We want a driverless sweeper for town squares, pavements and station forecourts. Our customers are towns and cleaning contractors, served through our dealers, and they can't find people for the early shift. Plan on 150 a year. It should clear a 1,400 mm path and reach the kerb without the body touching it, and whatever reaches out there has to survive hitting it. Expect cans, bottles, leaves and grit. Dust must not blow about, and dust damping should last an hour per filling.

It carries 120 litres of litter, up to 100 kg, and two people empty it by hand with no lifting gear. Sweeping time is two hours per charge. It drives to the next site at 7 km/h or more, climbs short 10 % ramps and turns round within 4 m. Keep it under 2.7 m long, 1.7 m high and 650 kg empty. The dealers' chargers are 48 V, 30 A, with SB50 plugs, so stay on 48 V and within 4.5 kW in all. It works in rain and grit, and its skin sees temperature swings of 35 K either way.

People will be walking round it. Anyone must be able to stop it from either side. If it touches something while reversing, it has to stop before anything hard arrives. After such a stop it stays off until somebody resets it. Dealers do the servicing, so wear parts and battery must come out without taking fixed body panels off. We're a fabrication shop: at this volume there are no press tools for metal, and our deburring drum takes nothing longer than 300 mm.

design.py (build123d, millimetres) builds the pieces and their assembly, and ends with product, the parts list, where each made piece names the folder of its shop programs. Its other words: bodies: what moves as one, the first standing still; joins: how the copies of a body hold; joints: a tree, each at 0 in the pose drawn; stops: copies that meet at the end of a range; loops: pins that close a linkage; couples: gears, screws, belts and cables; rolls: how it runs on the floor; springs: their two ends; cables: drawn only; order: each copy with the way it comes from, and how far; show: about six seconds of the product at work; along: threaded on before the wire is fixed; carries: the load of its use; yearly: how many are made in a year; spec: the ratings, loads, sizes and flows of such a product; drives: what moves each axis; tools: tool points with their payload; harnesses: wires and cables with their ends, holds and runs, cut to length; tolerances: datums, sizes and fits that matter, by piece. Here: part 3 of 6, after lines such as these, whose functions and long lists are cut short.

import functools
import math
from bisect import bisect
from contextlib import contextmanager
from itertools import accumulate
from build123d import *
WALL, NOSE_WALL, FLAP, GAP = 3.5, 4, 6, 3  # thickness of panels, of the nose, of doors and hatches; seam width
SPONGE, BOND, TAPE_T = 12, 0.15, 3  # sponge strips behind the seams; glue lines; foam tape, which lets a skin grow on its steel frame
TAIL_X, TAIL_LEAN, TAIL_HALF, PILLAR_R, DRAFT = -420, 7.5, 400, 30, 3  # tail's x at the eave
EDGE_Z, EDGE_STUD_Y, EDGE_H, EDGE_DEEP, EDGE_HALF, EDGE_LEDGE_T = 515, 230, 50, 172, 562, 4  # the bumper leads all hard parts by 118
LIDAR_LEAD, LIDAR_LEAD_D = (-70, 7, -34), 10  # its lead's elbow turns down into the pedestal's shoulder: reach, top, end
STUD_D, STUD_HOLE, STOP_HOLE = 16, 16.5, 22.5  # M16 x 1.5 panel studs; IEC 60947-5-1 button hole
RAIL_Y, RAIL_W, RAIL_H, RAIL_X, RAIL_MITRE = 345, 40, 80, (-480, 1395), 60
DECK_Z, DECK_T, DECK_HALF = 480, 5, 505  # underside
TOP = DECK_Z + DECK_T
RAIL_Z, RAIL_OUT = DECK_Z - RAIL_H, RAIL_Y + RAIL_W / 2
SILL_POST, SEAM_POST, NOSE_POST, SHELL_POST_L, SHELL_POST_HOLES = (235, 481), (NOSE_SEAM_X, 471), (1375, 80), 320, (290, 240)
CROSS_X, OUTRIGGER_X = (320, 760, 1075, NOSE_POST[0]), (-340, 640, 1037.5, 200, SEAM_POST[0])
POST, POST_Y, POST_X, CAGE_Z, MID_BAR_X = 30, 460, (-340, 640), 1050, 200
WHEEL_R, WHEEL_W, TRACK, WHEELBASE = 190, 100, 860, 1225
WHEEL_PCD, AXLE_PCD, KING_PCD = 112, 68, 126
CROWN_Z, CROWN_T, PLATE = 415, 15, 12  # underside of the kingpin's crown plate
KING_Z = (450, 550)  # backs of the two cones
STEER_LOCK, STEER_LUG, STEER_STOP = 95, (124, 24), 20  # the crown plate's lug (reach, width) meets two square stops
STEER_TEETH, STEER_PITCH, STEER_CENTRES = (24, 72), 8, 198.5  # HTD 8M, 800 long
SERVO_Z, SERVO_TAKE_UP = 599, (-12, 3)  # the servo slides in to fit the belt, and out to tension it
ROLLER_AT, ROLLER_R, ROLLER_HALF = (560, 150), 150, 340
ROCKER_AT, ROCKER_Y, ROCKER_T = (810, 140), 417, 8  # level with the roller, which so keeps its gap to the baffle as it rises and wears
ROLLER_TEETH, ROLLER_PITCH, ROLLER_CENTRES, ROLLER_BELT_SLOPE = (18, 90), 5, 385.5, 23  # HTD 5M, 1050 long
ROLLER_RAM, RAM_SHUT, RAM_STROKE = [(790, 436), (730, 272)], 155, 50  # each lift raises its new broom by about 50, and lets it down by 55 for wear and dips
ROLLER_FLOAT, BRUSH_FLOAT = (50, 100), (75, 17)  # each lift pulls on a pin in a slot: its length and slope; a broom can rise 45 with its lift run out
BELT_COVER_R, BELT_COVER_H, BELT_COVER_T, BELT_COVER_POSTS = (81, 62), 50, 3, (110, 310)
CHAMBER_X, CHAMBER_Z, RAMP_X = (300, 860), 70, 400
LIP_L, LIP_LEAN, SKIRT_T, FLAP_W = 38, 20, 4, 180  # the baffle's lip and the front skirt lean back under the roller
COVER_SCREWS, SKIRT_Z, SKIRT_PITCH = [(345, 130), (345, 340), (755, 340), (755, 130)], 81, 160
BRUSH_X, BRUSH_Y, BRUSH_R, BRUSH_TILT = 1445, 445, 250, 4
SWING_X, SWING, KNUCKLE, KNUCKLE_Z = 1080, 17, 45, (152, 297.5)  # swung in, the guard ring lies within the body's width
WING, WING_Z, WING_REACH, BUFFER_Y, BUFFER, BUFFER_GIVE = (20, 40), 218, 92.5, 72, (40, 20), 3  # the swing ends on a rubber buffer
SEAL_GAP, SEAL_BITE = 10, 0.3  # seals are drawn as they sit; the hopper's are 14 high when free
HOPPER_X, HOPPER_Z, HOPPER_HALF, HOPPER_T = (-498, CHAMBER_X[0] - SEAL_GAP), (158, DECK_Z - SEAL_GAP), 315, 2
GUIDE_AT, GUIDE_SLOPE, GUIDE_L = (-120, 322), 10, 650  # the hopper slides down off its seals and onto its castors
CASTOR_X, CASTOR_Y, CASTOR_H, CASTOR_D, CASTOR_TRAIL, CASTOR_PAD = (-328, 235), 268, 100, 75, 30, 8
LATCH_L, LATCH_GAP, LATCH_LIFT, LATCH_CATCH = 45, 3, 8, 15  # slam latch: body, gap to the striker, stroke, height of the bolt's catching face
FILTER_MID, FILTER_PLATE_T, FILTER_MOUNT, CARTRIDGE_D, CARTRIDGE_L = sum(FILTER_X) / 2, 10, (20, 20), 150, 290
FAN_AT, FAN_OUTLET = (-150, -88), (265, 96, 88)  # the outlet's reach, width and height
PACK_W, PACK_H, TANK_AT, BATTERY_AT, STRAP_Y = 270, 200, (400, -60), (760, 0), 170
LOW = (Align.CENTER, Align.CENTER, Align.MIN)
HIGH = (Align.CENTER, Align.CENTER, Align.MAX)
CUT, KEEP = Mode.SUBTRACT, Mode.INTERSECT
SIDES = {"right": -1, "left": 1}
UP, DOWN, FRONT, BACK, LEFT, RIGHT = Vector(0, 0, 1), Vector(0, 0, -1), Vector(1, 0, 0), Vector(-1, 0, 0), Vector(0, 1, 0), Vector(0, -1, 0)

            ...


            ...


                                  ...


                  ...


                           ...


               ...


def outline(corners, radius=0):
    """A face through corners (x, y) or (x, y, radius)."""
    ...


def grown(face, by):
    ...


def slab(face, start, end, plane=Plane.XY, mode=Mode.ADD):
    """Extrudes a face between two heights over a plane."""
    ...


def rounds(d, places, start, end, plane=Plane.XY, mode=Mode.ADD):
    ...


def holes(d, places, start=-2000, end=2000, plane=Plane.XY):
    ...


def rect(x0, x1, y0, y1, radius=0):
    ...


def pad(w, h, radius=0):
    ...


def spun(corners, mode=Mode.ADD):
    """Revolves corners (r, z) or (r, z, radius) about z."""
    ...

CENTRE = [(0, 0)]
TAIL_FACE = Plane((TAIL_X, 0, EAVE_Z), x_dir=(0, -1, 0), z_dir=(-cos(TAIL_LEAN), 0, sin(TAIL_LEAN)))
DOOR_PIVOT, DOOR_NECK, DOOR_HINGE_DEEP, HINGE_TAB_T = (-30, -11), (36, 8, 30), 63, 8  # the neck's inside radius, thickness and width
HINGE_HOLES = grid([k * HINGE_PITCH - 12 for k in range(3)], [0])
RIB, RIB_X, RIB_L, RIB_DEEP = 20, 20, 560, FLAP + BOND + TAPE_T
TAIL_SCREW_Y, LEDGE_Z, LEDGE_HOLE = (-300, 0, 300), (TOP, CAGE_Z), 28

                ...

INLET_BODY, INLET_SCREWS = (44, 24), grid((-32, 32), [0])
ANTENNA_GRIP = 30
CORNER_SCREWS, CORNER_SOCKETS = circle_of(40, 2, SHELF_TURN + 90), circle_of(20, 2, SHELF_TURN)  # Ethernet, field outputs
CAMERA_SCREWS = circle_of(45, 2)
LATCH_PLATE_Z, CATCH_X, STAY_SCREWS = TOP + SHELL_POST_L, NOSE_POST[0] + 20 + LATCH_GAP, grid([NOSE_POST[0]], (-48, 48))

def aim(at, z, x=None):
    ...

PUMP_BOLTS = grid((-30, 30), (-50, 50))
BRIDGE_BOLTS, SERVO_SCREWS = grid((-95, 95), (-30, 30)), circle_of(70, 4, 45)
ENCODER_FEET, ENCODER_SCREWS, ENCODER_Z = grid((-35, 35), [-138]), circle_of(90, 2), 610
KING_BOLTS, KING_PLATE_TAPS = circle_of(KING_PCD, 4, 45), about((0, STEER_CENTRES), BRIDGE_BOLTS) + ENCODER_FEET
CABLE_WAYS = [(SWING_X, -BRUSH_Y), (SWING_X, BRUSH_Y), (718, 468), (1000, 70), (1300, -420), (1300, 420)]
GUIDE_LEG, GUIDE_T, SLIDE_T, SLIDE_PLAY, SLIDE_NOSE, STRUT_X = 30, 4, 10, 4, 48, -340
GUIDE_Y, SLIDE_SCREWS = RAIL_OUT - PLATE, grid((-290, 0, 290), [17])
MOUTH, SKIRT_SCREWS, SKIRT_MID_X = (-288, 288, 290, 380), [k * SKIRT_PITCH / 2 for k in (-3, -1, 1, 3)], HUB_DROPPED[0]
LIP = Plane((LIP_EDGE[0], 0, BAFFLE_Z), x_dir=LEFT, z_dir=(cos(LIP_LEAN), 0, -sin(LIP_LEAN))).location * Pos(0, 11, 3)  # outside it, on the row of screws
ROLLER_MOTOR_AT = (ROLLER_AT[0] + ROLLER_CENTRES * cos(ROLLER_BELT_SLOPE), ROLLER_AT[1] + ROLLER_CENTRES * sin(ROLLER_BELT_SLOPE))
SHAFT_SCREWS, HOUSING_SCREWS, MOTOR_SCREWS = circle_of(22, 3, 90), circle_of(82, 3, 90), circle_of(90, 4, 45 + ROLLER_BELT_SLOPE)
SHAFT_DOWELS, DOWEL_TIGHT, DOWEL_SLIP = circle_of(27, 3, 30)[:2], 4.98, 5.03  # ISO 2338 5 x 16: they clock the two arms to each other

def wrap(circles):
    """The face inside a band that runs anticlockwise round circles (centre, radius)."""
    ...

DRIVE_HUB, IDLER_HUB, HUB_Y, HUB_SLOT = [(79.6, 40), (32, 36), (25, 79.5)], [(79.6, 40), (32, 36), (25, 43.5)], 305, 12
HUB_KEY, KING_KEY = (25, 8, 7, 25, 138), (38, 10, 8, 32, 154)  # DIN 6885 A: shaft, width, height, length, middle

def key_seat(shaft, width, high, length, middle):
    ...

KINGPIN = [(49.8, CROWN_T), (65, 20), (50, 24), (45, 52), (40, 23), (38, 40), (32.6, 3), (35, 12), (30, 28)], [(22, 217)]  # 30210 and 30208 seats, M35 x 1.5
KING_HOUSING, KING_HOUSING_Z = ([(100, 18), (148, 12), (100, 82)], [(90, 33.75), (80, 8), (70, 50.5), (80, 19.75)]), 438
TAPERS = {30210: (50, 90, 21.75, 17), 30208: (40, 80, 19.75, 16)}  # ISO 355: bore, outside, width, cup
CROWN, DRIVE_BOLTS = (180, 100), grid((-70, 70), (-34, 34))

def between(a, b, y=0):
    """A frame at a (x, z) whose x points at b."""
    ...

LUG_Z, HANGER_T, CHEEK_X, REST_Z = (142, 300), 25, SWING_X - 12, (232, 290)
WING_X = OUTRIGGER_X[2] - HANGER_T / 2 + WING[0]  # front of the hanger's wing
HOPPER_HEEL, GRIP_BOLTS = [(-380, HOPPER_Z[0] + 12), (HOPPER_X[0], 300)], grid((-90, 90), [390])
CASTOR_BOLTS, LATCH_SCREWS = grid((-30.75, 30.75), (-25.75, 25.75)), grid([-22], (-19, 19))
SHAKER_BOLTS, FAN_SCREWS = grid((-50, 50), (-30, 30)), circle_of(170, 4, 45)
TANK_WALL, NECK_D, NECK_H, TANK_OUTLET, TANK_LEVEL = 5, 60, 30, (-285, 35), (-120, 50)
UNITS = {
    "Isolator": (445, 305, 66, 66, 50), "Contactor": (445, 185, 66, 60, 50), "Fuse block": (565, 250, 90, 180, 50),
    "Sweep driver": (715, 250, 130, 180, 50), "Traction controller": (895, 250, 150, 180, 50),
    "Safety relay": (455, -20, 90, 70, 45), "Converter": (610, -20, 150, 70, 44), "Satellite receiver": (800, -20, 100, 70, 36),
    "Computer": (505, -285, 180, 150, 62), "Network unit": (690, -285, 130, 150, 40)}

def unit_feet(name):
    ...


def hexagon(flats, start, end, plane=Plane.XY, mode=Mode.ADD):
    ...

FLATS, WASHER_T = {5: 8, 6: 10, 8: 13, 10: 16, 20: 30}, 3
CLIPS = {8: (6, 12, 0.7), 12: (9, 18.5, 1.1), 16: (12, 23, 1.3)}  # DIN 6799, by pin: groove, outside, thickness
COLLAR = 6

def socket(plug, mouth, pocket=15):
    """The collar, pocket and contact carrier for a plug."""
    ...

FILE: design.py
def make_fan_case():
    with BuildPart() as case:
        for inset, mode in ((0, Mode.ADD), (3, CUT)):
            rounds(256 - 2 * inset, [(0, 10)], 8 * bool(inset), 88 - inset, mode=mode)
            slab(Pos(0, -FAN_AT[1]) * rect(-FAN_OUTLET[0] - inset, 0, inset - FAN_OUTLET[1] / 2, FAN_OUTLET[1] / 2 - inset), 8 * bool(inset), FAN_OUTLET[2] - inset, mode=mode)  # outlet
        with Locations((-264, 88, 46)), GridLocations(0, 10, 1, 8):
            Box(2, 2, 80)  # finger grille
        spun([(0, 88), (70, 88), (70, 96), (52, 96), (52, 215, 8), (0, 215)])
        holes(125, CENTRE, 0, 8)
        holes(14.1, CENTRE, 80, 120)
        holes(50.4, CENTRE, 119.9, 180.1)
        holes(6, FAN_SCREWS, 0, 8)
    return case.part


def make_fan_impeller():
    with BuildPart() as impeller:
        spun([(0, 74), (108, 74), (108, 77), (7, 77), (7, 120), (25, 120), (25, 180), (0, 180)])
        spun([(62, 13), (108, 13), (108, 15), (62, 15)])
        with Locations((0, 0, 15)), PolarLocations(84, 10):
            Box(48, 2, 59, rotation=(0, 0, 35), align=LOW)
    return impeller.part


SHAKER_AXIS = 46


def make_shaker_case():
    with BuildPart() as case:
        slab(pad(120, 84, 6), 0, 8)
        slab(pad(50, 84), 8, 25)
        rounds(76, [(0, SHAKER_AXIS)], -90, 90, Plane.XZ)
        holes(12.1, [(0, SHAKER_AXIS)], plane=Plane.XZ)
        for y in (-86, 56):
            holes(70, [(0, SHAKER_AXIS)], y, y + 30, Plane.XZ)
        holes(6.6, SHAKER_BOLTS)
    return case.part


def make_shaker_rotor():
    with BuildPart() as rotor:
        rounds(12, [(0, SHAKER_AXIS)], -80, 80, Plane.XZ)
        for y in (-76.1, 56.1):
            rounds(42, [(0, SHAKER_AXIS - 11)], y, y + 20, Plane.XZ)
    return rotor.part


# ================================================================ Bought fittings, sensors and electrics
def make_cartridge():
    with BuildPart() as cartridge:
        slab(outline([((74 - 18 * (k % 2)) * cos(6 * k), (74 - 18 * (k % 2)) * sin(6 * k)) for k in range(60)]), 10 - CARTRIDGE_L, -10)
        for z in (-CARTRIDGE_L, -10):
            rounds(CARTRIDGE_D, CENTRE, z, z + 10)
        holes(100, CENTRE, 10 - CARTRIDGE_L)
        rounds(8, CENTRE, -CARTRIDGE_L, FILTER_PLATE_T)  # tie bolt
        slab(pad(50, 8, 3), -CARTRIDGE_L - 15, -CARTRIDGE_L)  # its wing
    return cartridge.part


BATTERY_L = 520
BATTERY_SOCKET, CHARGE_SOCKET = Plane((-COLLAR, BATTERY_L / 2 + 15.5, PACK_H - 40), x_dir=UP, z_dir=BACK), Plane((-70, BATTERY_L / 2 + COLLAR, 50), x_dir=UP, z_dir=LEFT)
BATTERY_BUS_SOCKET = Plane((PACK_W / 2 + COLLAR, 120, PACK_H - 30), x_dir=LEFT, z_dir=FRONT)


def make_battery():
    with BuildPart() as battery:
        slab(pad(PACK_W, BATTERY_L, 10), 0, PACK_H)
        fillet(battery.edges().group_by(Axis.Z)[-1], 3)
        slab(rect(0, 120, BATTERY_L / 2, BATTERY_L / 2 + 32), PACK_H - 70, PACK_H - 10)  # fuse and main socket
        for s in (-1, 1):
            slab(rect(-110, 110, 85, 115, 10), s * BATTERY_L / 2 - 20, s * BATTERY_L / 2 + 20, Plane.XZ, CUT)  # grips
        socket("M12 5", BATTERY_BUS_SOCKET)
        socket("SB175", BATTERY_SOCKET, 23)
        socket("SB50", CHARGE_SOCKET)
        for y in (25 - STRAP_Y, STRAP_Y - 25):
            slab(Pos(0, y) * pad(200, 9.6, 3), PACK_H, PACK_H + 4)  # ribs beside the straps
    return battery.part


def make_charge_inlet():
    with BuildPart() as inlet:
        slab(pad(80, 44, 8), 0, 4)
        slab(pad(50, 34, 6), 4, 14)  # rubber cap
        fillet(inlet.edges().group_by(Axis.Z)[-1], 3)
        slab(pad(*INLET_BODY, 3), -48, 0)
        holes(5.5, INLET_SCREWS)
    return inlet.part


def make_tank_cap():
    with BuildPart() as cap:
        spun([(0, 12), (32, 12, 3), (32, 0), (20.4, 0), (20.4, -8), (19, -12), (17, -12), (17, 8), (0, 8)])
        holes(2, CENTRE)  # vent
    return cap.part


def make_tank_outlet():
    with BuildPart() as outlet:
        spun([(2, -10), (6, -10), (6, 0), (9, 0), (9, 4), (6, 4), (6, 18), (2, 18)])
    return outlet.part


DRAIN_L = 36


def make_drain():
    with BuildPart() as drain:
        spun([(7, -TANK_WALL), (10, -TANK_WALL), (10, 0), (15, 0), (15, 4), (10, 4), (10, DRAIN_L), (7, DRAIN_L)])
    return drain.part


def make_drain_cap():
    with BuildPart() as cap:
        spun([(0, 0), (9.7, 0), (9.7, -18), (13, -18), (13, 4, 3), (0, 4)])
    return cap.part


def make_level_switch():
    with BuildPart() as switch:
        spun([(0, -16), (6, -10), (6, 0), (14, 0), (14, 4), (9, 4), (9, 17, 2), (0, 17)])
        holes(11.4, CENTRE, 9.5, 17)  # M8 socket
        rounds(7, CENTRE, 9.5, 17)
    return switch.part


PUMP_INLET, PUMP_OUTLETS, PORT_REACH = (47, 0), grid((-14, 14), [38]), 80


def make_pump():
    with BuildPart() as pump:
        slab(pad(80, 114, 8), 0, 5)
        slab(pad(60, 30), 5, 15)
        rounds(58, [(0, 38)], -80, 25, Plane.YZ)
        slab(Pos(0, 38) * pad(64, 62, 12), 25, 70, Plane.YZ)
        rounds(12, [PUMP_INLET], 60, PORT_REACH)
        rounds(12, PUMP_OUTLETS, 60, PORT_REACH, Plane.YZ)
        holes(5.5, PUMP_BOLTS)
    return pump.part


def make_nozzle():
    with BuildPart() as nozzle:
        spun([(0, -42), (4, -42, 1), (4, -8), (5, -8), (5, 22), (0, 22)])
        hexagon(14, 0, 7)
        slab(outline([(-1, -35), (-1, -37), (5, -39), (5, -35)]), -5, 5, Plane.XZ, CUT)  # the deflector throws the fan forward, under the ring
        holes(2, CENTRE, -33)
        holes(0.5, CENTRE, -36)  # 0.23 l/min at 3 bar: the tank lasts 75 minutes
    return nozzle.part


def make_grip():
    with BuildPart() as grip:
        slab(outline([(-102, 0), (-102, 44, 20), (102, 44, 20), (102, 0), (78, 0), (78, 30, 8), (-78, 30, 8), (-78, 0)]), -11, 11, Plane.XZ)
        holes(8, [(y, 0) for y, _ in GRIP_BOLTS], 0, 14)
    return grip.part


def make_latch_body():
    with BuildPart() as body:
        slab(rect(-LATCH_L, 0, -27, 27, 4), 0, 3)
        slab(rect(-LATCH_L, 0, -11, 11), 3, LATCH_CATCH + 3)
        slab(rect(-32 - LATCH_LIFT, 0, -7.1, 7.1), 2.9, LATCH_CATCH + 0.1, mode=CUT)
        slab(rect(-30 - LATCH_LIFT, -24, -5.1, 5.1), LATCH_CATCH, LATCH_CATCH + 3, mode=CUT)
        holes(5.5, LATCH_SCREWS)
        holes(5.1, [(0, 9)], -LATCH_L, 0, Plane.YZ)  # for a release cable
    return body.part


def make_latch_bolt():
    tip = LATCH_GAP + LATCH_LIFT - 1
    with BuildPart() as bolt:
        slab(outline([(-30, 3), (tip - LATCH_LIFT, 3), (tip, LATCH_CATCH - 0.5), (tip, LATCH_CATCH), (-30, LATCH_CATCH)]), -7, 7, Plane.XZ)
        slab(rect(-30, -24, -5, 5), LATCH_CATCH, LATCH_CATCH + 4)
        slab(rect(-30, -24, -12, 12, 2), LATCH_CATCH + 4, LATCH_CATCH + 24)  # thumb tab
    return bolt.part


RELEASE_L = 45


def make_release_sleeve():
    with BuildPart() as sleeve:
        hexagon(17, 0, 5)
        Cylinder(5, RELEASE_L, align=HIGH)
        holes(5.1, CENTRE)
        holes(7.1, CENTRE, -24, -20 + LATCH_LIFT)
    return sleeve.part


def make_release_knob():
    with BuildPart() as knob:
        spun([(0, -24), (3.5, -24), (3.5, -20), (2.5, -20), (2.5, 5), (6, 5), (6, 25), (17, 28), (17, 38, 5), (0, 38)])
    return knob.part


def castor_plate():
    slab(pad(77, 67, 6), 0, 2.5)
    holes(8.5, CASTOR_BOLTS)


def castor_legs(start, trail):
    axle = (-trail, CASTOR_H - CASTOR_D / 2)
    for y in (-18.5, 16):
        slab(outline([(-20, start), (20, start), *((x, z, 9) for x, z in about(axle, grid((10, -14), [11])))]), y, y + 2.5, Plane.XZ)
    rounds(8, [axle], -16, 16, Plane.XZ)


def make_castor_bracket():
    with BuildPart() as bracket:
        castor_plate()
        castor_legs(2.5, 0)
    return bracket.part


def make_castor_top():
    with BuildPart() as top:
        castor_plate()
        spun([(0, 2.5), (25, 2.5), (25, 11.4), (6, 11.4), (6, 14.1), (12, 14.1), (12, 17), (0, 17)])
    return top.part


def make_castor_fork():
    with BuildPart() as fork:
        rounds(56, CENTRE, 11.5, 14)
        holes(12.1, CENTRE)
        castor_legs(14, CASTOR_TRAIL)
    return fork.part


def make_castor_wheel():
    with BuildPart() as wheel:
        half = [(4.05, 15.8), (11, 15.8), (11, 12.5), (CASTOR_D / 2, 12.5, 5)]
        spun(half + [(r, -z, *edge) for r, z, *edge in half[::-1]])
    return wheel.part


def make_lip_seal(w, h, gap):
    """A frame of lip profile, w by h over the lip, which leans outward so that the suction presses it on."""
    ring = lambda inset, z: Pos(0, 0, z) * pad(w - 2 * inset, h - 2 * inset, 26 - inset)
    with BuildPart() as seal:
        loft([ring(14.5, 1.5), ring(0, gap + SEAL_BITE)], ruled=True)
        loft([ring(16, 1.5), ring(1.5, gap + SEAL_BITE)], ruled=True, mode=CUT)
        slab((ring(4, 0) - ring(16, 0)).face(), 0, 1.5)
    return seal.part


def make_deck_seal():
    """Edge trim with a hollow bulb: it is pushed on the hopper's rim and closes against the deck."""
    ring = lambda out, within: (rim(out) - rim(within)).face()
    rim = lambda by: rect(HOPPER_X[0] - HOPPER_T - by, HOPPER_X[1] + by, -HOPPER_HALF - by, HOPPER_HALF + by)
    top = HOPPER_Z[1]
    with BuildPart() as seal:
        slab(ring(2, -HOPPER_T - 2), top - 8, DECK_Z + SEAL_BITE)
        slab(ring(0, -HOPPER_T), top - 8, top, mode=CUT)
        slab(ring(1, -HOPPER_T - 1), top + 2, DECK_Z - 1, mode=CUT)
        slab(rect(HOPPER_X[0] - 10, HOPPER_X[0] - HOPPER_T, -28, 28), top - 8, DECK_Z - LATCH_GAP + 0.5, mode=CUT)  # trimmed round the latch
    return seal.part


def make_rubber_mount(d, high, stud, below, above=0):
    with BuildPart() as mount:
        spun([(0, 0), (d / 2, 0), (d / 2, high, 1), (0, high)])
        rounds(stud, CENTRE, -below, high + above)
    return mount.part


HINGE_AT, HATCH_HINGES = (-20, -10), (84, 336)  # a hatch's pivot, from the edge of the opening and the outer face; its hinges along that edge


def make_hinge_base():
    with BuildPart() as base:
        slab(rect(-48, -8, -25, 25, 3), -7, -WALL - BOND)
        slab(rect(-26, -14, -8, 8), -7, 0, mode=CUT)
        for y in (-14, 8):
            slab(outline([(-27, -7), (-27, -16, 5), (-13, -16, 5), (-13, -7)]), y, y + 6, Plane.XZ)
        rounds(5, [HINGE_AT], -8, 8, Plane.XZ)
        slab(rect(-12, -8, -8, 8), HINGE_AT[1] + 2, -7)  # stop
    return base.part


def make_hinge_neck():
    x, z = HINGE_AT
    with BuildPart() as neck:
        with BuildSketch(Plane.XZ):
            with Locations(HINGE_AT):
                Circle(30)
                Circle(26, mode=CUT)
            add(rect(x - 2, 20, -60, -FLAP - 2), mode=KEEP)
            add(rect(x - 2, x + 2, z - 28, z))
            with Locations(HINGE_AT):
                Circle(5.5)
                Circle(2.55, mode=CUT)
        extrude(amount=7.9, both=True)
        slab(rect(5, 65, -35, 35, 3), -FLAP - 3.5, -FLAP - BOND)
    return neck.part


def make_door_hinge_base():
    (x, z), half, foot = DOOR_PIVOT, DOOR_NECK[2] / 2 + 0.1, 6.5 - DOOR_HINGE_DEEP
    with BuildPart() as base:
        slab(rect(x - 8, HINGE_HOLES[1][0] + 10, -half - 5, half + 5), -DOOR_HINGE_DEEP, foot)
        for y in (-half - 5, half):
            slab(outline([(x - 8, foot), (x - 8, z + 6, 5), (x + 20, z + 6), (x + 20, z), (x + 30, foot)]), y, y + 5, Plane.XZ)
        rounds(7, [DOOR_PIVOT], -half, half, Plane.XZ)
        slab(rect(x + 10, x + 20, -half, half), z, z + 6)  # stop
        holes(6, HINGE_HOLES[:2], -DOOR_HINGE_DEEP, foot)
    return base.part


def make_door_hinge_neck():  # each bears 69 N m; a gust of 15 m/s asks 22 of the pair
    (x, z), (r, t, wide) = DOOR_PIVOT, DOOR_NECK
    with BuildPart() as neck:
        with BuildSketch(Plane.XZ):
            with Locations(DOOR_PIVOT):
                Circle(r + t)
                Circle(r, mode=CUT)
            add(rect(x - t, RIB_X, -DOOR_HINGE_DEEP, -RIB_DEEP), mode=KEEP)
            add([rect(x - t, x, z - r - 1, z), rect(x + r + 1, RIB_X, -RIB_DEEP - RIB - 4, -RIB_DEEP)])
            with Locations(DOOR_PIVOT):
                Circle(6.5)
                Circle(3.55, mode=CUT)
        extrude(amount=wide / 2, both=True)
    return neck.part


def make_lock_barrel(plate=0):
    """Round, or at the foot of a long plate with a flush pull."""
    with BuildPart() as barrel:
        slab(rect(-15, 15, -24, plate - 24, 12), 0, 5) if plate else rounds(24, CENTRE, 0, 5)
        chamfer(barrel.edges().group_by(Axis.Z)[-1], 1.5)
        if plate:
            pull = rect(-9, 9, 16, plate - 31, 6)
            slab((grown(pull, 1) - pull).face(), 3, 5, mode=CUT)
        Cylinder(STUD_D / 2, 16, align=HIGH)
        holes(9.1, CENTRE)
    return barrel.part


def make_lock_plug():
    with BuildPart() as plug:
        spun([(0, -16.2), (4.5, -16.2), (4.5, 5.1), (8, 5.1), (8, 7.5, 1), (0, 7.5)])
        slab(pad(6.2, 6.2), -19, -16.2)
        slab(pad(2, 8), 5.5, 8, mode=CUT)
        holes(4, CENTRE, -20, -10)
    return plug.part


def make_lock_cam():
    with BuildPart() as cam:
        slab(wrap([((0, 0), 9), ((52, 0), 7)]), -19.2, -16.2)
        slab(pad(6.2, 6.2), -20, 0, mode=CUT)
    return cam.part


def panel_stud(length):
    """The threaded stud of a lamp or sensor, with the socket in its end."""
    Cylinder(STUD_D / 2, length, align=HIGH)
    holes(11.4, CENTRE, -length, 7.5 - length)
    rounds(7, CENTRE, -length, 7.5 - length)

def make_probe():
    with BuildPart() as probe:
        slab(wrap([((0, -15), 13), ((0, 15), 13)]), 0.6, 6)
        fillet(probe.edges().group_by(Axis.Z)[-1], 1.5)
        rounds(21, CENTRE, 0, 0.6)  # sealing collar
        holes(17, [(0, -14), (0, 14)], 4, 6)
        panel_stud(16)
    return probe.part


def make_beeper():
    with BuildPart() as beeper:
        spun([(0, 0), (18, 0), (18, 14, 3), (4, 14), (4, 10), (0, 10)])
        panel_stud(16)
    return beeper.part


def make_safety_edge():  # a foam bumper on two studs, the socket in the first; its square ends cover the round panels
    half = [(TAIL_HALF - 8, -10, 0), (TAIL_HALF - 8, 53, 4), (EDGE_HALF, 46, 3), (EDGE_HALF, EDGE_DEEP, 20)]
    level = Plane((EDGE_STUD_Y, 0, 0), x_dir=(1, 0, 0), z_dir=(0, -cos(TAIL_LEAN), -sin(TAIL_LEAN)))
    with BuildPart() as edge:
        slab(outline(half + [(-x, z, r) for x, z, r in half[::-1]]), -EDGE_H / 2, EDGE_H / 2, level)
        split(bisect_by=Plane.XY)
        holes(24, about((EDGE_STUD_Y, 0), grid(TAIL_SCREW_Y, [0])), 0, 8)  # room for the tail's screws
        panel_stud(16)
        rounds(STUD_D, [(2 * EDGE_STUD_Y, 0)], -16, 0)
    return edge.part


def make_lamp_body(d, high):
    with BuildPart() as body:
        spun([(0, 0), (d / 2 - 14, 0), (d / 2, 5), (d / 2, high), (d / 2 - 6, high), (d / 2 - 6, high - 3), (12, 8), (0, 8)])
        panel_stud(16)
    return body.part


def make_lens(d, high, edge, spigot):
    with BuildPart() as lens:
        spun([(0, -2), (spigot / 2, -2), (spigot / 2, 0), (d / 2, 0), (d / 2 - 1, high, edge), (0, high)])
    return lens.part


def make_beacon_base():
    with BuildPart() as base:
        Cylinder(37, 4, align=LOW)
        holes(64, CENTRE, 2, 4)
        panel_stud(16)
    return base.part


def make_antenna():
    with BuildPart() as antenna:
        with BuildSketch(Plane.XZ):
            with BuildLine():
                Polyline((0, 46), (0, 0), (42, 0), (50, 10), (78, 17), (80, 20), (80, 24))
                TangentArc((0, 46), (80, 24), tangent=(1, 0))
            make_face()
        revolve(axis=Axis.Z)
        panel_stud(ANTENNA_GRIP + 10)
    return antenna.part


RADIO_AT, RADIO_D, RADIO_H = (40, 170), 100, 20  # under the plastic roof, clear of its steel stays
RADIO_SOCKETS = [Plane((x, RADIO_D / 2 + 3, RADIO_H / 2), x_dir=FRONT, z_dir=LEFT) for x in (-9, 9)]


def make_radio_antenna():
    with BuildPart() as antenna:
        spun([(0, 0), (RADIO_D / 2, 0), (RADIO_D / 2, RADIO_H, 2), (0, RADIO_H)])
        for place in RADIO_SOCKETS:
            socket("SMA", place)
    return antenna.part


def make_lidar_body(d, high, band, screw, places):
    x, top, low = LIDAR_LEAD
    with BuildPart() as body:
        spun([(0, 0), (d / 2, 0), (d / 2, band[0]), (d / 2 - 4, band[0]), (d / 2 - 4, band[1]), (d / 2, band[1]), (d / 2, high, 3), (0, high)])
        holes(screw, places, 0, 8)
        if places == CENTRE:
            with BuildLine(Plane.XZ):
                FilletPolyline((x, low), (x, top), (5 - d / 2, top), radius=14)
            with BuildSketch(Plane((x, 0, low))):
                Circle(LIDAR_LEAD_D / 2)
            sweep()
            spun([(12, 0), (40, 0), (40, 0.5), (12, 0.5)], CUT)  # it stands on its boss and rim
        else:
            holes(11.4, CORNER_SOCKETS, 0, 7.5)  # M8 sockets
            rounds(7, CORNER_SOCKETS, 0, 7.5)
    return body.part


def make_hood_camera():
    with BuildPart() as camera:
        spun([(0, 2), (7, 1), (8, 4), (13, 4, 1), (13, 0), (0, 0)])
        panel_stud(40)
    return camera.part


def make_depth_camera():
    with BuildPart() as camera:
        slab(pad(90, 25, 12), 0, 25)
        holes(11, grid((-28, 0, 28), [0]), 24, 25)
        holes(3, CAMERA_SCREWS, 0, 6)
        slab(pad(8.5, 2.7, 1.2), 0, 7, mode=CUT)  # USB-C socket
    return camera.part


STOP_DEEP = 47


def make_stop_body():
    with BuildPart() as body:
        spun([(0, -STOP_DEEP), (5.5, -STOP_DEEP), (5.5, -37), (7.7, -37), (7.7, -STOP_DEEP), (10.5, -STOP_DEEP), (10.5, -14), (11, -14), (11, 0), (15, 0), (15, 11, 1), (8.1, 11), (8.1, -2), (9.1, -2), (9.1, -10), (0, -10)])
    return body.part


def make_stop_head():
    with BuildPart() as head:
        spun([(0, -5), (9, -5), (9, -2), (8, -2), (8, 17), (15, 17), (15, 27, 6), (0, 29)])
    return head.part


def make_reset_head():
    with BuildPart() as head:
        spun([(0, -5), (9, -5), (9, -2), (8, -2), (8, 14, 2), (0, 14)])
    return head.part


# Terminal studs on top of the power units, from the unit's middle
STUDS = {
    "Isolator": [(-18, 0), (18, -10)], "Contactor": [(18, 12), (8, -15)],
    "Fuse block": [(-25, -80), (-25, -5), (25, -20), (25, 20), (25, -55), (25, 55)],
    "Sweep driver": [(-45, -20), (-45, 20)], "Traction controller": [(-55, -55), (-55, 55), (40, -70), (40, -45), (40, -20)]}
LUG_T, KEY_NECK = 2, 48
KEY_SEAT = Plane((0, UNITS["Isolator"][3] / 2 + KEY_NECK, 27), x_dir=FRONT, z_dir=LEFT)  # the isolator's key turns beyond the rack's edge, at the left door
# Sockets of the units: unit, face, place along the face, plug
SOCKETS = {
    "coil": ("Contactor", RIGHT, 5, "Deutsch 6"), "fuses": ("Fuse block", RIGHT, 0, "Deutsch 4"),
    "sweep bus": ("Sweep driver", RIGHT, -15, "Deutsch 6"), "traction bus": ("Traction controller", RIGHT, -20, "Deutsch 6"),
    "shaker": ("Sweep driver", LEFT, -50, "Deutsch 2"), "air": ("Sweep driver", LEFT, -25, "Deutsch 4"), "roller": ("Sweep driver", LEFT, 0, "XT60"),
    "right brush": ("Sweep driver", LEFT, 25, "Deutsch 4"), "left brush": ("Sweep driver", LEFT, 50, "Deutsch 4"), "feedback": ("Traction controller", FRONT, -73, "Deutsch 8"),
    "enable": ("Safety relay", LEFT, -10, "pluggable 3.81 7"), "relay": ("Safety relay", RIGHT, -10, "pluggable 3.81 4"),
    "right stop": ("Safety relay", BACK, -24, "M12 4"), "left stop": ("Safety relay", BACK, 0, "M12 4"), "edge": ("Safety relay", BACK, 24, "M12 8"),
    "fields": ("Safety relay", UP, 15, "pluggable 3.81 6"), "main radio": ("Network unit", LEFT, 2, "SMA"), "second radio": ("Network unit", LEFT, 20, "SMA"),
    "converter in": ("Converter", LEFT, 45, "pluggable 5.08 2"), "rear outlets": ("Converter", RIGHT, -18, "pluggable 5.08 4"), "front outlets": ("Converter", RIGHT, 18, "pluggable 5.08 6"),
    "receiver": ("Satellite receiver", RIGHT, 20, "pluggable 3.81 5"), "right antenna": ("Satellite receiver", FRONT, -15, "SMA"), "left antenna": ("Satellite receiver", FRONT, 10, "SMA"),
    "computer": ("Computer", LEFT, -60, "pluggable 5.08 2"), "host bus": ("Computer", LEFT, -35, "pluggable 3.81 2"), "uplink": ("Computer", LEFT, 60, "RJ45"),
    "hood camera": ("Computer", RIGHT, 0, "USB-A"), "depth camera": ("Computer", RIGHT, 50, "USB-A"),
    "switch": ("Network unit", LEFT, -25, "RJ45"), "network": ("Network unit", LEFT, 45, "pluggable 3.81 3"),
    "roof lidar": ("Network unit", RIGHT, -25, "M12 8"), "right lidar": ("Network unit", RIGHT, 5, "M12 8"), "left lidar": ("Network unit", RIGHT, 35, "M12 8")}


def mouth(key):
    name, out, along, _ = SOCKETS[key]
    (length, width, high), row = UNITS[name][2:], LEFT if out.X else FRONT
    return Plane(Vector(out.X * length / 2, out.Y * width / 2, high if out.Z else 20) + row * along + out * COLLAR, x_dir=row, z_dir=out)


def make_unit(name):
    _, _, length, width, high = UNITS[name]
    with BuildPart() as unit:
        slab(pad(length, width, 5), 0, high)
        chamfer(unit.edges().group_by(Axis.Z)[-1], 2)
        slab(pad(length, width + 32, 5), 0, 3)
        holes(4.5, unit_feet(name))
        if name in STUDS:
            rounds(14, STUDS[name], high, high + 5)
            rounds(6, STUDS[name], high, high + 18)
        if name in ("Computer", "Converter"):
            with Locations((0, 0, high)), GridLocations(10, 0, length // 10 - 2, 1):
                Box(6, width, 20, mode=CUT)  # cooling fins
        if name == "Isolator":
            rounds(20, CENTRE, -KEY_NECK, 0, KEY_SEAT)
            holes(12.1, CENTRE, -24, 0, KEY_SEAT)
            holes(15.1, CENTRE, -24.1, -19.9, KEY_SEAT)
        for key, (owner, _, _, plug) in SOCKETS.items():
            if owner == name:
                socket(plug, mouth(key))
    return unit.part


def make_isolator_key():
    with BuildPart() as key:
        spun([(0, -24), (7.5, -24), (7.5, -20), (6, -20), (6, 0.1), (10, 0.1), (10, 4), (0, 4)])
        slab(pad(50, 10, 4), 4, 20)
    return key.part


# ================================================================ Where each copy goes, in the order of assembly
PLACES, BODIES, JOINS, JOINTS, LOOPS, STOPS, COUPLES, SPRINGS, DRIVES = {}, {"frame": []}, [], [], [], [], [], [], []
STEPS, FAR = [[]], 2600
OVER, HERE = Rot(180, 0, 0), Location()


def listed(v): return [round(c, 5) + 0.0 for c in v]
def z_of(place): return place.z_axis.direction
def x_of(place): return place.x_axis.direction
def spot(place, *at): return listed((place * Pos(*at)).position)
def spread(place, points, z=0): return [place * Pos(x, y, z) for x, y in points]
def across(p, y, s): return aim((p[0], y, p[1]), (0, s, 0), (1, 0, 0))


def upright(s, inner, t, at=(0, 0)):
    """Places a plate that is drawn in side view, with its inner face at y = s * inner."""
    return Pos(at[0], s * inner + t * (s > 0), at[1]) * Rot(90, 0, 0)


def copy(piece, place, body="frame", **joins):
    PLACES.setdefault(piece, []).append(place)
    name = f"{piece}-{len(PLACES[piece])}"
    BODIES.setdefault(body, []).append(name)
    for kind, others in joins.items():
        JOINS.extend([name, other, kind] for other in ([others] if isinstance(others, str) else others))
    return name


def step(names, way=None, travel=FAR, **words):
    STEPS[-1].append({"put": names, **({"from": listed(way), "travel": travel} if way and STEPS[-1] else {}), **words})
    return names


def put(piece, places, body="frame", way=None, travel=FAR, **joins):
    """One copy or several in one step; unless a way is given, they come along their own z."""
    several = isinstance(places, list)
    names = step([copy(piece, p, body, **joins) for p in (places if several else [places])], way or z_of(places[0] if several else places), travel)
    return names if several else names[0]


def unit(place, way, *parts, travel=FAR, **joins):
    """The parts (piece, body) of one bought unit, in one step."""
    return step([copy(p[0], place * (p[2] if p[2:] else HERE), p[1], **(joins if p is parts[0] else {})) for p in parts], way, travel)


@contextmanager
def group(name, way=None, **words):
    STEPS.append([])
    yield
    steps = STEPS.pop()
    STEPS[-1].append({"group": name, "steps": steps})
    step(["@" + name], way, **words)


def joint(name, on, moves, at, axis, kind="hinge", **words):
    JOINTS.append({"name": name, "type": kind, "on": on, "moves": moves, "at": listed(at), "axis": listed(axis), **words})


def drive(name, by, rated, peak, speed, **words):
    DRIVES.append({"joint": name, "by": by[:2], "rated": rated, "peak": peak, "speed": speed, **words})


def pinned(d, grip, place, body):
    pin = put(f"Pin {d}x{grip}", place, body, travel=FAR if grip > 20 else 100)
    step([copy(f"E-clip {CLIPS[d][0]}", place * Pos(0, 0, -grip - CLIPS[d][2] - 0.02), body)], path=[listed(x_of(place) * -1.5 * d), listed(z_of(place) * -8)])
    return pin


def lift_of(ends): return round(math.dist(*ends) - RAM_SHUT)


def ram(name, ends, y, on, way):
    """A linear actuator between two pins. It only lifts: shut, it carries its brush; run out below 0, it leaves it on the ground."""
    place = between(*ends, y)
    parts = unit(place, way, ("Actuator case", name + " case"), ("Actuator rod", name + " rod", Pos(math.dist(*ends), 0)), travel=200)
    joint(name + " trunnion", on, name + " case", place.position, LEFT)
    joint(name, name + " case", name + " rod", place.position, -x_of(place), "slide", range=[lift_of(ends) - RAM_STROKE, lift_of(ends)], after={name.replace("lift", "float.slide"): 0})
    LOOPS.append({"between": [name + " rod", name + " pin"], "at": [ends[1][0], y, ends[1][1]], "axis": [0, 1, 0]})
    drive(name, parts, 1000, 1500, 10, brake=True)


def floats(name, ends, place, arm, slotted, length, slope):
    """The actuator's lower pin runs in a slot of the arm, so with the actuator run out the brush rides on the ground by its own weight."""
    pin, way = pinned(8, 29, place, name + " lift pin"), (cos(slope), 0, -sin(slope))
    joint(name + " float", arm, name + " lift pin", place.position, way, "turn-slide", about=listed(LEFT), range=[0, length], holds_by="load", after={name + " lift": lift_of(ends) - RAM_STROKE})
    STOPS.extend({"joint": name + " float.slide", "at": at, "between": [pin, slotted]} for at in (0, length))


def slam_latch(name, place, on):
    parts = step([copy("Latch body", place, on), copy("Latch bolt", place, name)], path=[listed(x_of(place) * -10), listed(z_of(place) * 100)])
    put("Screw M5x12", spread(place, LATCH_SCREWS, 3), on, travel=100)
    joint(name, on, name, place.position, -x_of(place), "slide", range=[0, LATCH_LIFT], holds_by=parts)


def bearing(size, place, way, inner, outer):
    unit(place, way, (f"Bearing {size} outer ring", outer), (f"Bearing {size} inner ring", inner))


def sealed_lamp(piece, place, high):
    JOINS.append([*unit(place, z_of(place), (piece, "frame"), (piece + " lens", "frame", Pos(0, 0, high))), "glue"])  # as its maker sells it


def panel_nut(place, body="frame", grip=WALL):
    step([copy("Panel nut M16", place * Pos(0, 0, -grip) * OVER, body)], -z_of(place), travel=45)


def on_post(at, s, z, face): return aim(Vector(at[0], s * at[1], z) + face * POST / 2, face)


def inside(piece, places, travel, *moves):
    """Fasteners that go in along their axis from within the open body."""
    return step([copy(piece, p) for p in places], path=[listed(v) for v in (z_of(places[0]) * travel, *moves)])


def on_washer(piece, places, body="frame", way_in=()):
    for name, seats in (("Washer M6", places), (piece, [p * Pos(0, 0, WASHER_T) for p in places])):
        names = inside(name, seats, *way_in) if way_in else put(name, seats, body)
    return names[0]


DECK = Pos(0, 0, TOP)

# Each weldment is powder coated before anything else goes on, with the button brackets masked round their holes, and screws in tapped holes take threadlocker; the order has no step for these
# ---- Chassis, MIG welded
GUIDE = Location((GUIDE_AT[0], 0, GUIDE_AT[1]), (0, -GUIDE_SLOPE, 0))  # on the strips' tops
GUIDES = {s: GUIDE * Location((0, s * GUIDE_Y, -SLIDE_T - GUIDE_T), (0, 0, 180 * (s > 0))) for s in (-1, 1)}
rails = put("Rail", [Location((RAIL_X[0], s * RAIL_Y, RAIL_Z + RAIL_H / 2), (180 * (s > 0), 0, 0)) for s in (-1, 1)])
crosses = put("Cross member", [Location((x, RAIL_W / 2 - RAIL_Y, RAIL_Z + RAIL_H / 2), (0, 0, 90)) for x in CROSS_X], weld=rails)
outriggers, hangers, chamber_sides = {}, {}, []
for s, rail in zip((-1, 1), rails):
    outriggers[s] = put("Outrigger", [Location((x, s * RAIL_OUT, DECK_Z - RAIL_W / 2), (0, 0, s * 90)) for x in OUTRIGGER_X], weld=rail)
    axle_hanger = put("Axle hanger", upright(s, RAIL_OUT - PLATE, PLATE, (0, WHEEL_R)), way=DOWN, weld=rail)
    put("Hanger strap", upright(s, RAIL_OUT, 10, (0, RAIL_Z)), way=LEFT * s, weld=[rail, axle_hanger])
    strut = put("Guide strut", aim((STRUT_X, s * (GUIDE_Y + 4), RAIL_Z), LEFT, DOWN), way=DOWN, weld=rail)
    put("Hopper guide", GUIDES[s], way=DOWN, weld=[axle_hanger, strut])
    chamber_sides.append(put("Chamber side", upright(s, RAIL_OUT, 4), way=DOWN, weld=rail))
    hangers[s] = put("Brush hanger", Location((OUTRIGGER_X[2], s * BRUSH_Y, LUG_Z[0]), (0, 0, 180 * (s < 0))), way=DOWN, weld=outriggers[s][2])
    put("Swing lug", [Pos(SWING_X, s * BRUSH_Y, z) for z in LUG_Z], way=FRONT, weld=hangers[s])
    put("Hanger wing", aim((WING_X - WING[0] / 2, s * BRUSH_Y, WING_Z), UP, RIGHT * s), way=DOWN, weld=hangers[s])
put("Baffle", HERE, way=DOWN, weld=chamber_sides)
put("Ramp", HERE, way=DOWN, weld=chamber_sides)
for s, wall in zip((-1, 1), chamber_sides):
    for points, way in ((COVER_SCREWS[:2], BACK), (COVER_SCREWS[2:], FRONT)):
        step([copy("Weld nut M6", across(p, s * RAIL_OUT, -s), weld=wall) for p in points], path=[listed(RIGHT * s * 100), listed(way * FAR)])
deck = put("Deck", Pos(0, 0, DECK_Z), weld=rails + outriggers[-1] + outriggers[1] + crosses[2:])
put("Actuator tab", upright(1, ROCKER_Y, ROCKER_T, ROLLER_RAM[0]), way=DOWN, weld=deck)
kingpin_plate = put("Kingpin plate", Pos(WHEELBASE, 0, DECK_Z - PLATE), way=DOWN, weld=[deck, *crosses[2:]])
LOCKS = [Location((WHEELBASE, 0, DECK_Z - PLATE), (0, 0, s * STEER_LOCK)) * aim((STEER_LUG[0] - STEER_STOP / 2, s * (STEER_LUG[1] + STEER_STOP) / 2, 0), FRONT, DOWN) for s in (-1, 1)]
steering_stops = put("Steering stop", LOCKS, way=DOWN, weld=kingpin_plate)
SILL_HOLE_Z, SEAM_HOLE_Z, NOSE_HOLE_Z = DECK_Z - SHELL_POST_HOLES[0], *(TOP + z for z in SHELL_POST_HOLES)
for s in (-1, 1):
    post = put("Shell post", aim((SILL_POST[0], s * SILL_POST[1], DECK_Z), FRONT, DOWN), way=DOWN, weld=outriggers[s][3])
    put("Weld nut M6", on_post(SILL_POST, s, SILL_HOLE_Z, BACK), travel=100, weld=post)
    post = put("Shell post", aim((SEAM_POST[0], s * SEAM_POST[1], TOP), FRONT, UP), way=UP, weld=deck)
    for z, face in ((SEAM_HOLE_Z, FRONT), (NOSE_HOLE_Z, BACK)):
        put("Weld nut M6", on_post(SEAM_POST, s, z, face), weld=post)
nose_posts = put("Shell post", [aim((NOSE_POST[0], s * NOSE_POST[1], TOP), FRONT, UP) for s in (-1, 1)], way=UP, weld=deck)
put("Latch plate", Pos(NOSE_POST[0], 0, LATCH_PLATE_Z), weld=nose_posts)
LEDGES = [Pos(tail_x(z) + WALL / cos(TAIL_LEAN), 0, z) for z in LEDGE_Z]
LEDGE_NUTS = [[p * OVER for p in spread(TAIL_FACE.location, grid(TAIL_SCREW_Y, [up_tail(z) + LEDGE_HOLE]), -WALL - t)] for z, t in zip(LEDGE_Z, (EDGE_LEDGE_T, 3))]
put("Weld nut M6", LEDGE_NUTS[0], way=TAIL_FACE.y_dir, weld=put("Bumper ledge", LEDGES[0], weld=deck))
for s, guide in GUIDES.items():
    put("Slide strip", guide * Location((0, 0, GUIDE_T + SLIDE_T * (s > 0)), (0, 180 * (s > 0), 0)), way=-x_of(GUIDE), travel=900)
    put("Screw M5x12", [p * OVER for p in spread(guide, SLIDE_SCREWS)], travel=100)
put("Grommet", spread(Pos(0, 0, DECK_Z), CABLE_WAYS))
put("Hopper buffer", [aim((CHAMBER_X[0], y, RAIL_Z + RAIL_H / 2), BACK, LEFT) for y in (-230, 230)], glue=crosses[0])
put("Mouth seal", aim((CHAMBER_X[0], 0, sum(MOUTH[2:]) / 2), BACK, LEFT), glue="Ramp-1")


# ---- Roller broom
def skirt(piece, wall, clamp):
    screws = grid(SKIRT_SCREWS, [0])
    put(piece, wall)
    put(clamp, wall * Pos(0, 0, SKIRT_T))
    put("Screw M5x16", spread(wall, screws, SKIRT_T + 3))
    put("Lock nut M5", spread(wall * OVER, screws, 3), travel=100)


skirt("Front skirt", LIP, "Curtain strip")
skirt("Rear skirt", aim((RAMP_X - 3, 0, SKIRT_Z), BACK, RIGHT), "Curtain strip")
put("Roller broom", across(ROLLER_AT, 0, -1), "roller")
rocker_shaft = put("Rocker shaft", across(ROCKER_AT, 0, -1), "rocker")
ROLLER_BELT_Y = ROCKER_Y + ROCKER_T + 21.5
for side, s in SIDES.items():
    out, on_hub = LEFT * s, lambda y: across(ROLLER_AT, s * y, s)
    outside = lambda y, points: [across(p, s * y, s) for p in points]
    put("Dowel 5x16", outside(ROCKER_Y - 8, about(ROCKER_AT, SHAFT_DOWELS)), "rocker", press=rocker_shaft)
    with group(side + " chamber cover", out):
        put("Chamber cover", upright(s, RAIL_OUT + 4, 3))
        skirt("Side skirt", aim((SKIRT_MID_X, s * (RAIL_OUT + 7), SKIRT_Z), out, UP.cross(out)), "Skirt strip")
    put("Screw M6x12", outside(RAIL_OUT + 7, COVER_SCREWS))
    put("Rocker bush", across(ROCKER_AT, s * (RAIL_OUT - 4), s))
    with group(side + " roller arm", out):
        put("Drive arm" if s > 0 else "Idler arm", upright(s, ROCKER_Y, ROCKER_T), "rocker")
        put("Roller housing", on_hub(ROCKER_Y - 36) * Rot(0, 0, 180 * (s > 0)), "rocker", -out)
        put("Screw M6x16", outside(ROCKER_Y + ROCKER_T, about(ROLLER_AT, HOUSING_SCREWS)), "rocker")
        bearing(6205, on_hub(ROCKER_Y - 36), -out, "roller", "rocker")
        put("Roller spacer", on_hub(ROCKER_Y - 21), "roller")
        bearing(6205, on_hub(ROCKER_Y - 7), out, "roller", "rocker")
        put("Drive hub" if s > 0 else "Idler hub", on_hub(HUB_Y), "roller", -out)
        end = ROLLER_BELT_Y + 14.5 if s > 0 else ROCKER_Y + ROCKER_T
        if s > 0:
            put("Key 8x7x25", on_hub(HUB_Y) * key_seat(*HUB_KEY).location, "roller")
            put("Roller pulley", on_hub(ROLLER_BELT_Y), "roller")
            roller_motor = unit(across(ROLLER_MOTOR_AT, ROCKER_Y, 1) * Rot(0, 0, -2 * ROLLER_BELT_SLOPE), -out, ("Roller motor", "rocker"), ("Roller motor shaft", "roller motor shaft"))
            put("Screw M6x16", outside(ROCKER_Y + ROCKER_T, about(ROLLER_MOTOR_AT, MOTOR_SCREWS)), "rocker")
            belt_line = between(ROLLER_AT, ROLLER_MOTOR_AT, ROLLER_BELT_Y)
            with group("roller belt", out):  # the flanged pulley lies in the loop, which slides over the plain one
                put("Motor pulley", across(ROLLER_MOTOR_AT, ROLLER_BELT_Y, 1) * Rot(0, 0, -2 * ROLLER_BELT_SLOPE), "roller motor shaft")
                step([copy("Roller belt", belt_line * Rot(90, 0, 0), "rocker")], path=[listed(x_of(belt_line) * 60), listed(out * 60)])
            put("Washer M6", across(ROLLER_MOTOR_AT, end, 1), "roller motor shaft")
            put("Screw M6x12", across(ROLLER_MOTOR_AT, end + WASHER_T, 1), "roller motor shaft")
        put("End washer", on_hub(end), "roller")
        put("Bolt M8x16", on_hub(end + 4), "roller")
    put("Screw M8x20", outside(ROCKER_Y + ROCKER_T, about(ROCKER_AT, SHAFT_SCREWS)), "rocker")
joint("rocker", "frame", "rocker", (ROCKER_AT[0], 0, ROCKER_AT[1]), LEFT)
joint("roller spin", "rocker", "roller", (ROLLER_AT[0], 0, ROLLER_AT[1]), -LEFT)
joint("roller motor shaft", "rocker", "roller motor shaft", (ROLLER_MOTOR_AT[0], ROCKER_Y, ROLLER_MOTOR_AT[1]), -LEFT)
COUPLES.append({"follows": "roller motor shaft", "drive": "roller spin", "between": ["Motor pulley-1", "Roller pulley-1"], "belt": "Roller belt-1"})
drive("roller spin", roller_motor, 14.5, 29, 3000)  # 3.05 N m x 5
ram("roller lift", ROLLER_RAM, ROCKER_Y - 10.3, "frame", BACK * cos(9) + DOWN * sin(9))
pinned(8, 29, across(ROLLER_RAM[0], ROCKER_Y + ROCKER_T, 1), "frame")
floats("roller", ROLLER_RAM, across(ROLLER_RAM[1], ROCKER_Y + ROCKER_T, 1), "rocker", "Drive arm-1", *ROLLER_FLOAT)  # the motor balances it down to 110 N
BELT_COVER = between(ROLLER_AT, ROLLER_MOTOR_AT, ROCKER_Y + ROCKER_T) * Rot(-90, 0, 0)
put("Cover post", spread(BELT_COVER, grid(BELT_COVER_POSTS, [0])), "rocker")
put("Belt cover", BELT_COVER, "rocker")
on_washer("Screw M6x12", spread(BELT_COVER, grid(BELT_COVER_POSTS, [0]), BELT_COVER_H + BELT_COVER_T), "rocker")


# ---- Rear wheels
def road_wheel(hub, body):
    unit(hub, z_of(hub), ("Rim", body), ("Tyre", body))
    put("Bolt M10x20", spread(hub, circle_of(WHEEL_PCD, 5, 90), 18), body)


for side, s in SIDES.items():
    wheel, on_axle = side + " wheel", lambda y: across((0, WHEEL_R), s * y, s)
    put("Stub axle", on_axle(RAIL_OUT - 10))
    put("Bolt M10x20", spread(on_axle(RAIL_OUT + 10), circle_of(AXLE_PCD, 4, 45)))
    hub = on_axle(TRACK / 2)
    bearing(6206, hub * Pos(0, 0, -38), z_of(hub), "frame", wheel)
    put("Hub spacer", hub * Pos(0, 0, -22))
    put("Wheel hub", hub * Pos(0, 0, -38), wheel)
    bearing(6206, hub * Pos(0, 0, 22), z_of(hub), "frame", wheel)
    put("Washer M20", hub * Pos(0, 0, 38))
    put("Lock nut M20", hub * Pos(0, 0, 41))
    road_wheel(hub, wheel)
    joint(wheel, "frame", wheel, hub.position, LEFT)

# ---- Steering and traction
KING, AXLE = Pos(WHEELBASE, 0, 0), Pos(WHEELBASE, 0, WHEEL_R) * Rot(90, 0, 0)
STEER_BELT_Z = KING_Z[1] + 24
housing = put("Kingpin housing", KING * Pos(0, 0, KING_HOUSING_Z), way=DOWN)
put("Bolt M8x30", spread(KING, KING_BOLTS, TOP))
bearing(30210, KING * Pos(0, 0, KING_Z[0] + TAPERS[30210][2]) * OVER, DOWN, "fork", "frame")
put("Shaft seal", KING * Pos(0, 0, KING_HOUSING_Z + 1), way=DOWN, press=housing)
with group("fork", DOWN):
    crown_plate = put("Crown plate", KING * Pos(0, 0, CROWN_Z), "fork")
    kingpin = put("Kingpin", KING * Pos(0, 0, CROWN_Z), "fork", weld=crown_plate)
    put("Cable bush", KING * Pos(0, 0, CROWN_Z + KINGPIN[1][0][1] - 10), "fork", press=kingpin)
    wheel_drive = unit(AXLE, DOWN, ("Wheel drive", "fork"), ("Drive flange", "front wheel"))
    put("Bolt M10x30", spread(KING, DRIVE_BOLTS, CROWN_Z + CROWN_T), "fork")
    road_wheel(AXLE, "front wheel")
bearing(30208, KING * Pos(0, 0, KING_Z[1] - TAPERS[30208][2]), UP, "fork", "frame")
put("Key 10x8x32", KING * Pos(0, 0, CROWN_Z) * key_seat(*KING_KEY).location, "fork")
put("Steering pulley", KING * Pos(0, 0, STEER_BELT_Z), "fork")
put("Slotted nut", KING * Pos(0, 0, STEER_BELT_Z + 18), "fork")
SERVO = KING * Pos(0, STEER_CENTRES, SERVO_Z) * OVER
put("Steering belt", KING * Pos(0, 0, STEER_BELT_Z) * Rot(0, 0, 90))
with group("steering drive", path=[listed(LEFT * SERVO_TAKE_UP[0]), listed(UP * FAR)]):  # its pulley drops into the loop, and is drawn back to tension it
    put("Servo bridge", KING * Pos(0, STEER_CENTRES, TOP))
    servo = unit(SERVO, UP, ("Steering servo", "frame"), ("Servo shaft", "servo shaft"))
    put("Screw M6x16", spread(SERVO, SERVO_SCREWS, 4))
    put("Servo pulley", KING * Pos(0, STEER_CENTRES, STEER_BELT_Z), "servo shaft", DOWN)
    put("End washer", SERVO * Pos(0, 0, 42), "servo shaft")
    put("Bolt M8x16", SERVO * Pos(0, 0, 46), "servo shaft")
put("Bolt M6x20", spread(KING * Pos(0, STEER_CENTRES), BRIDGE_BOLTS, TOP + 4))
put("Encoder bracket", KING * DECK)
put("Bolt M6x20", spread(KING, ENCODER_FEET, TOP + 4))
unit(KING * Pos(0, 0, ENCODER_Z), UP, ("Encoder rotor", "fork"), ("Encoder case", "frame"))
put("Set screw", KING * aim((20, 0, ENCODER_Z + 18), FRONT), "fork")
put("Screw M4x8", spread(KING, ENCODER_SCREWS, ENCODER_Z + 3))
joint("steering", "frame", "fork", KING.position, UP, range=[-STEER_LOCK, STEER_LOCK])  # the controller keeps to 90
STOPS += [{"joint": "steering", "at": s * STEER_LOCK, "between": [crown_plate, stop]} for s, stop in zip((-1, 1), steering_stops)]
joint("traction", "fork", "front wheel", AXLE.position, LEFT)
joint("servo shaft", "frame", "servo shaft", SERVO.position, UP)
COUPLES.append({"follows": "servo shaft", "drive": "steering", "between": ["Servo pulley-1", "Steering pulley-1"], "belt": "Steering belt-1"})
drive("steering", servo, 100, 200, 180)  # 1.27 N m x 30 x 3
drive("traction", wheel_drive, 110, 280, 670, brake=True)  # 4.8 N m x 25; 8 km/h
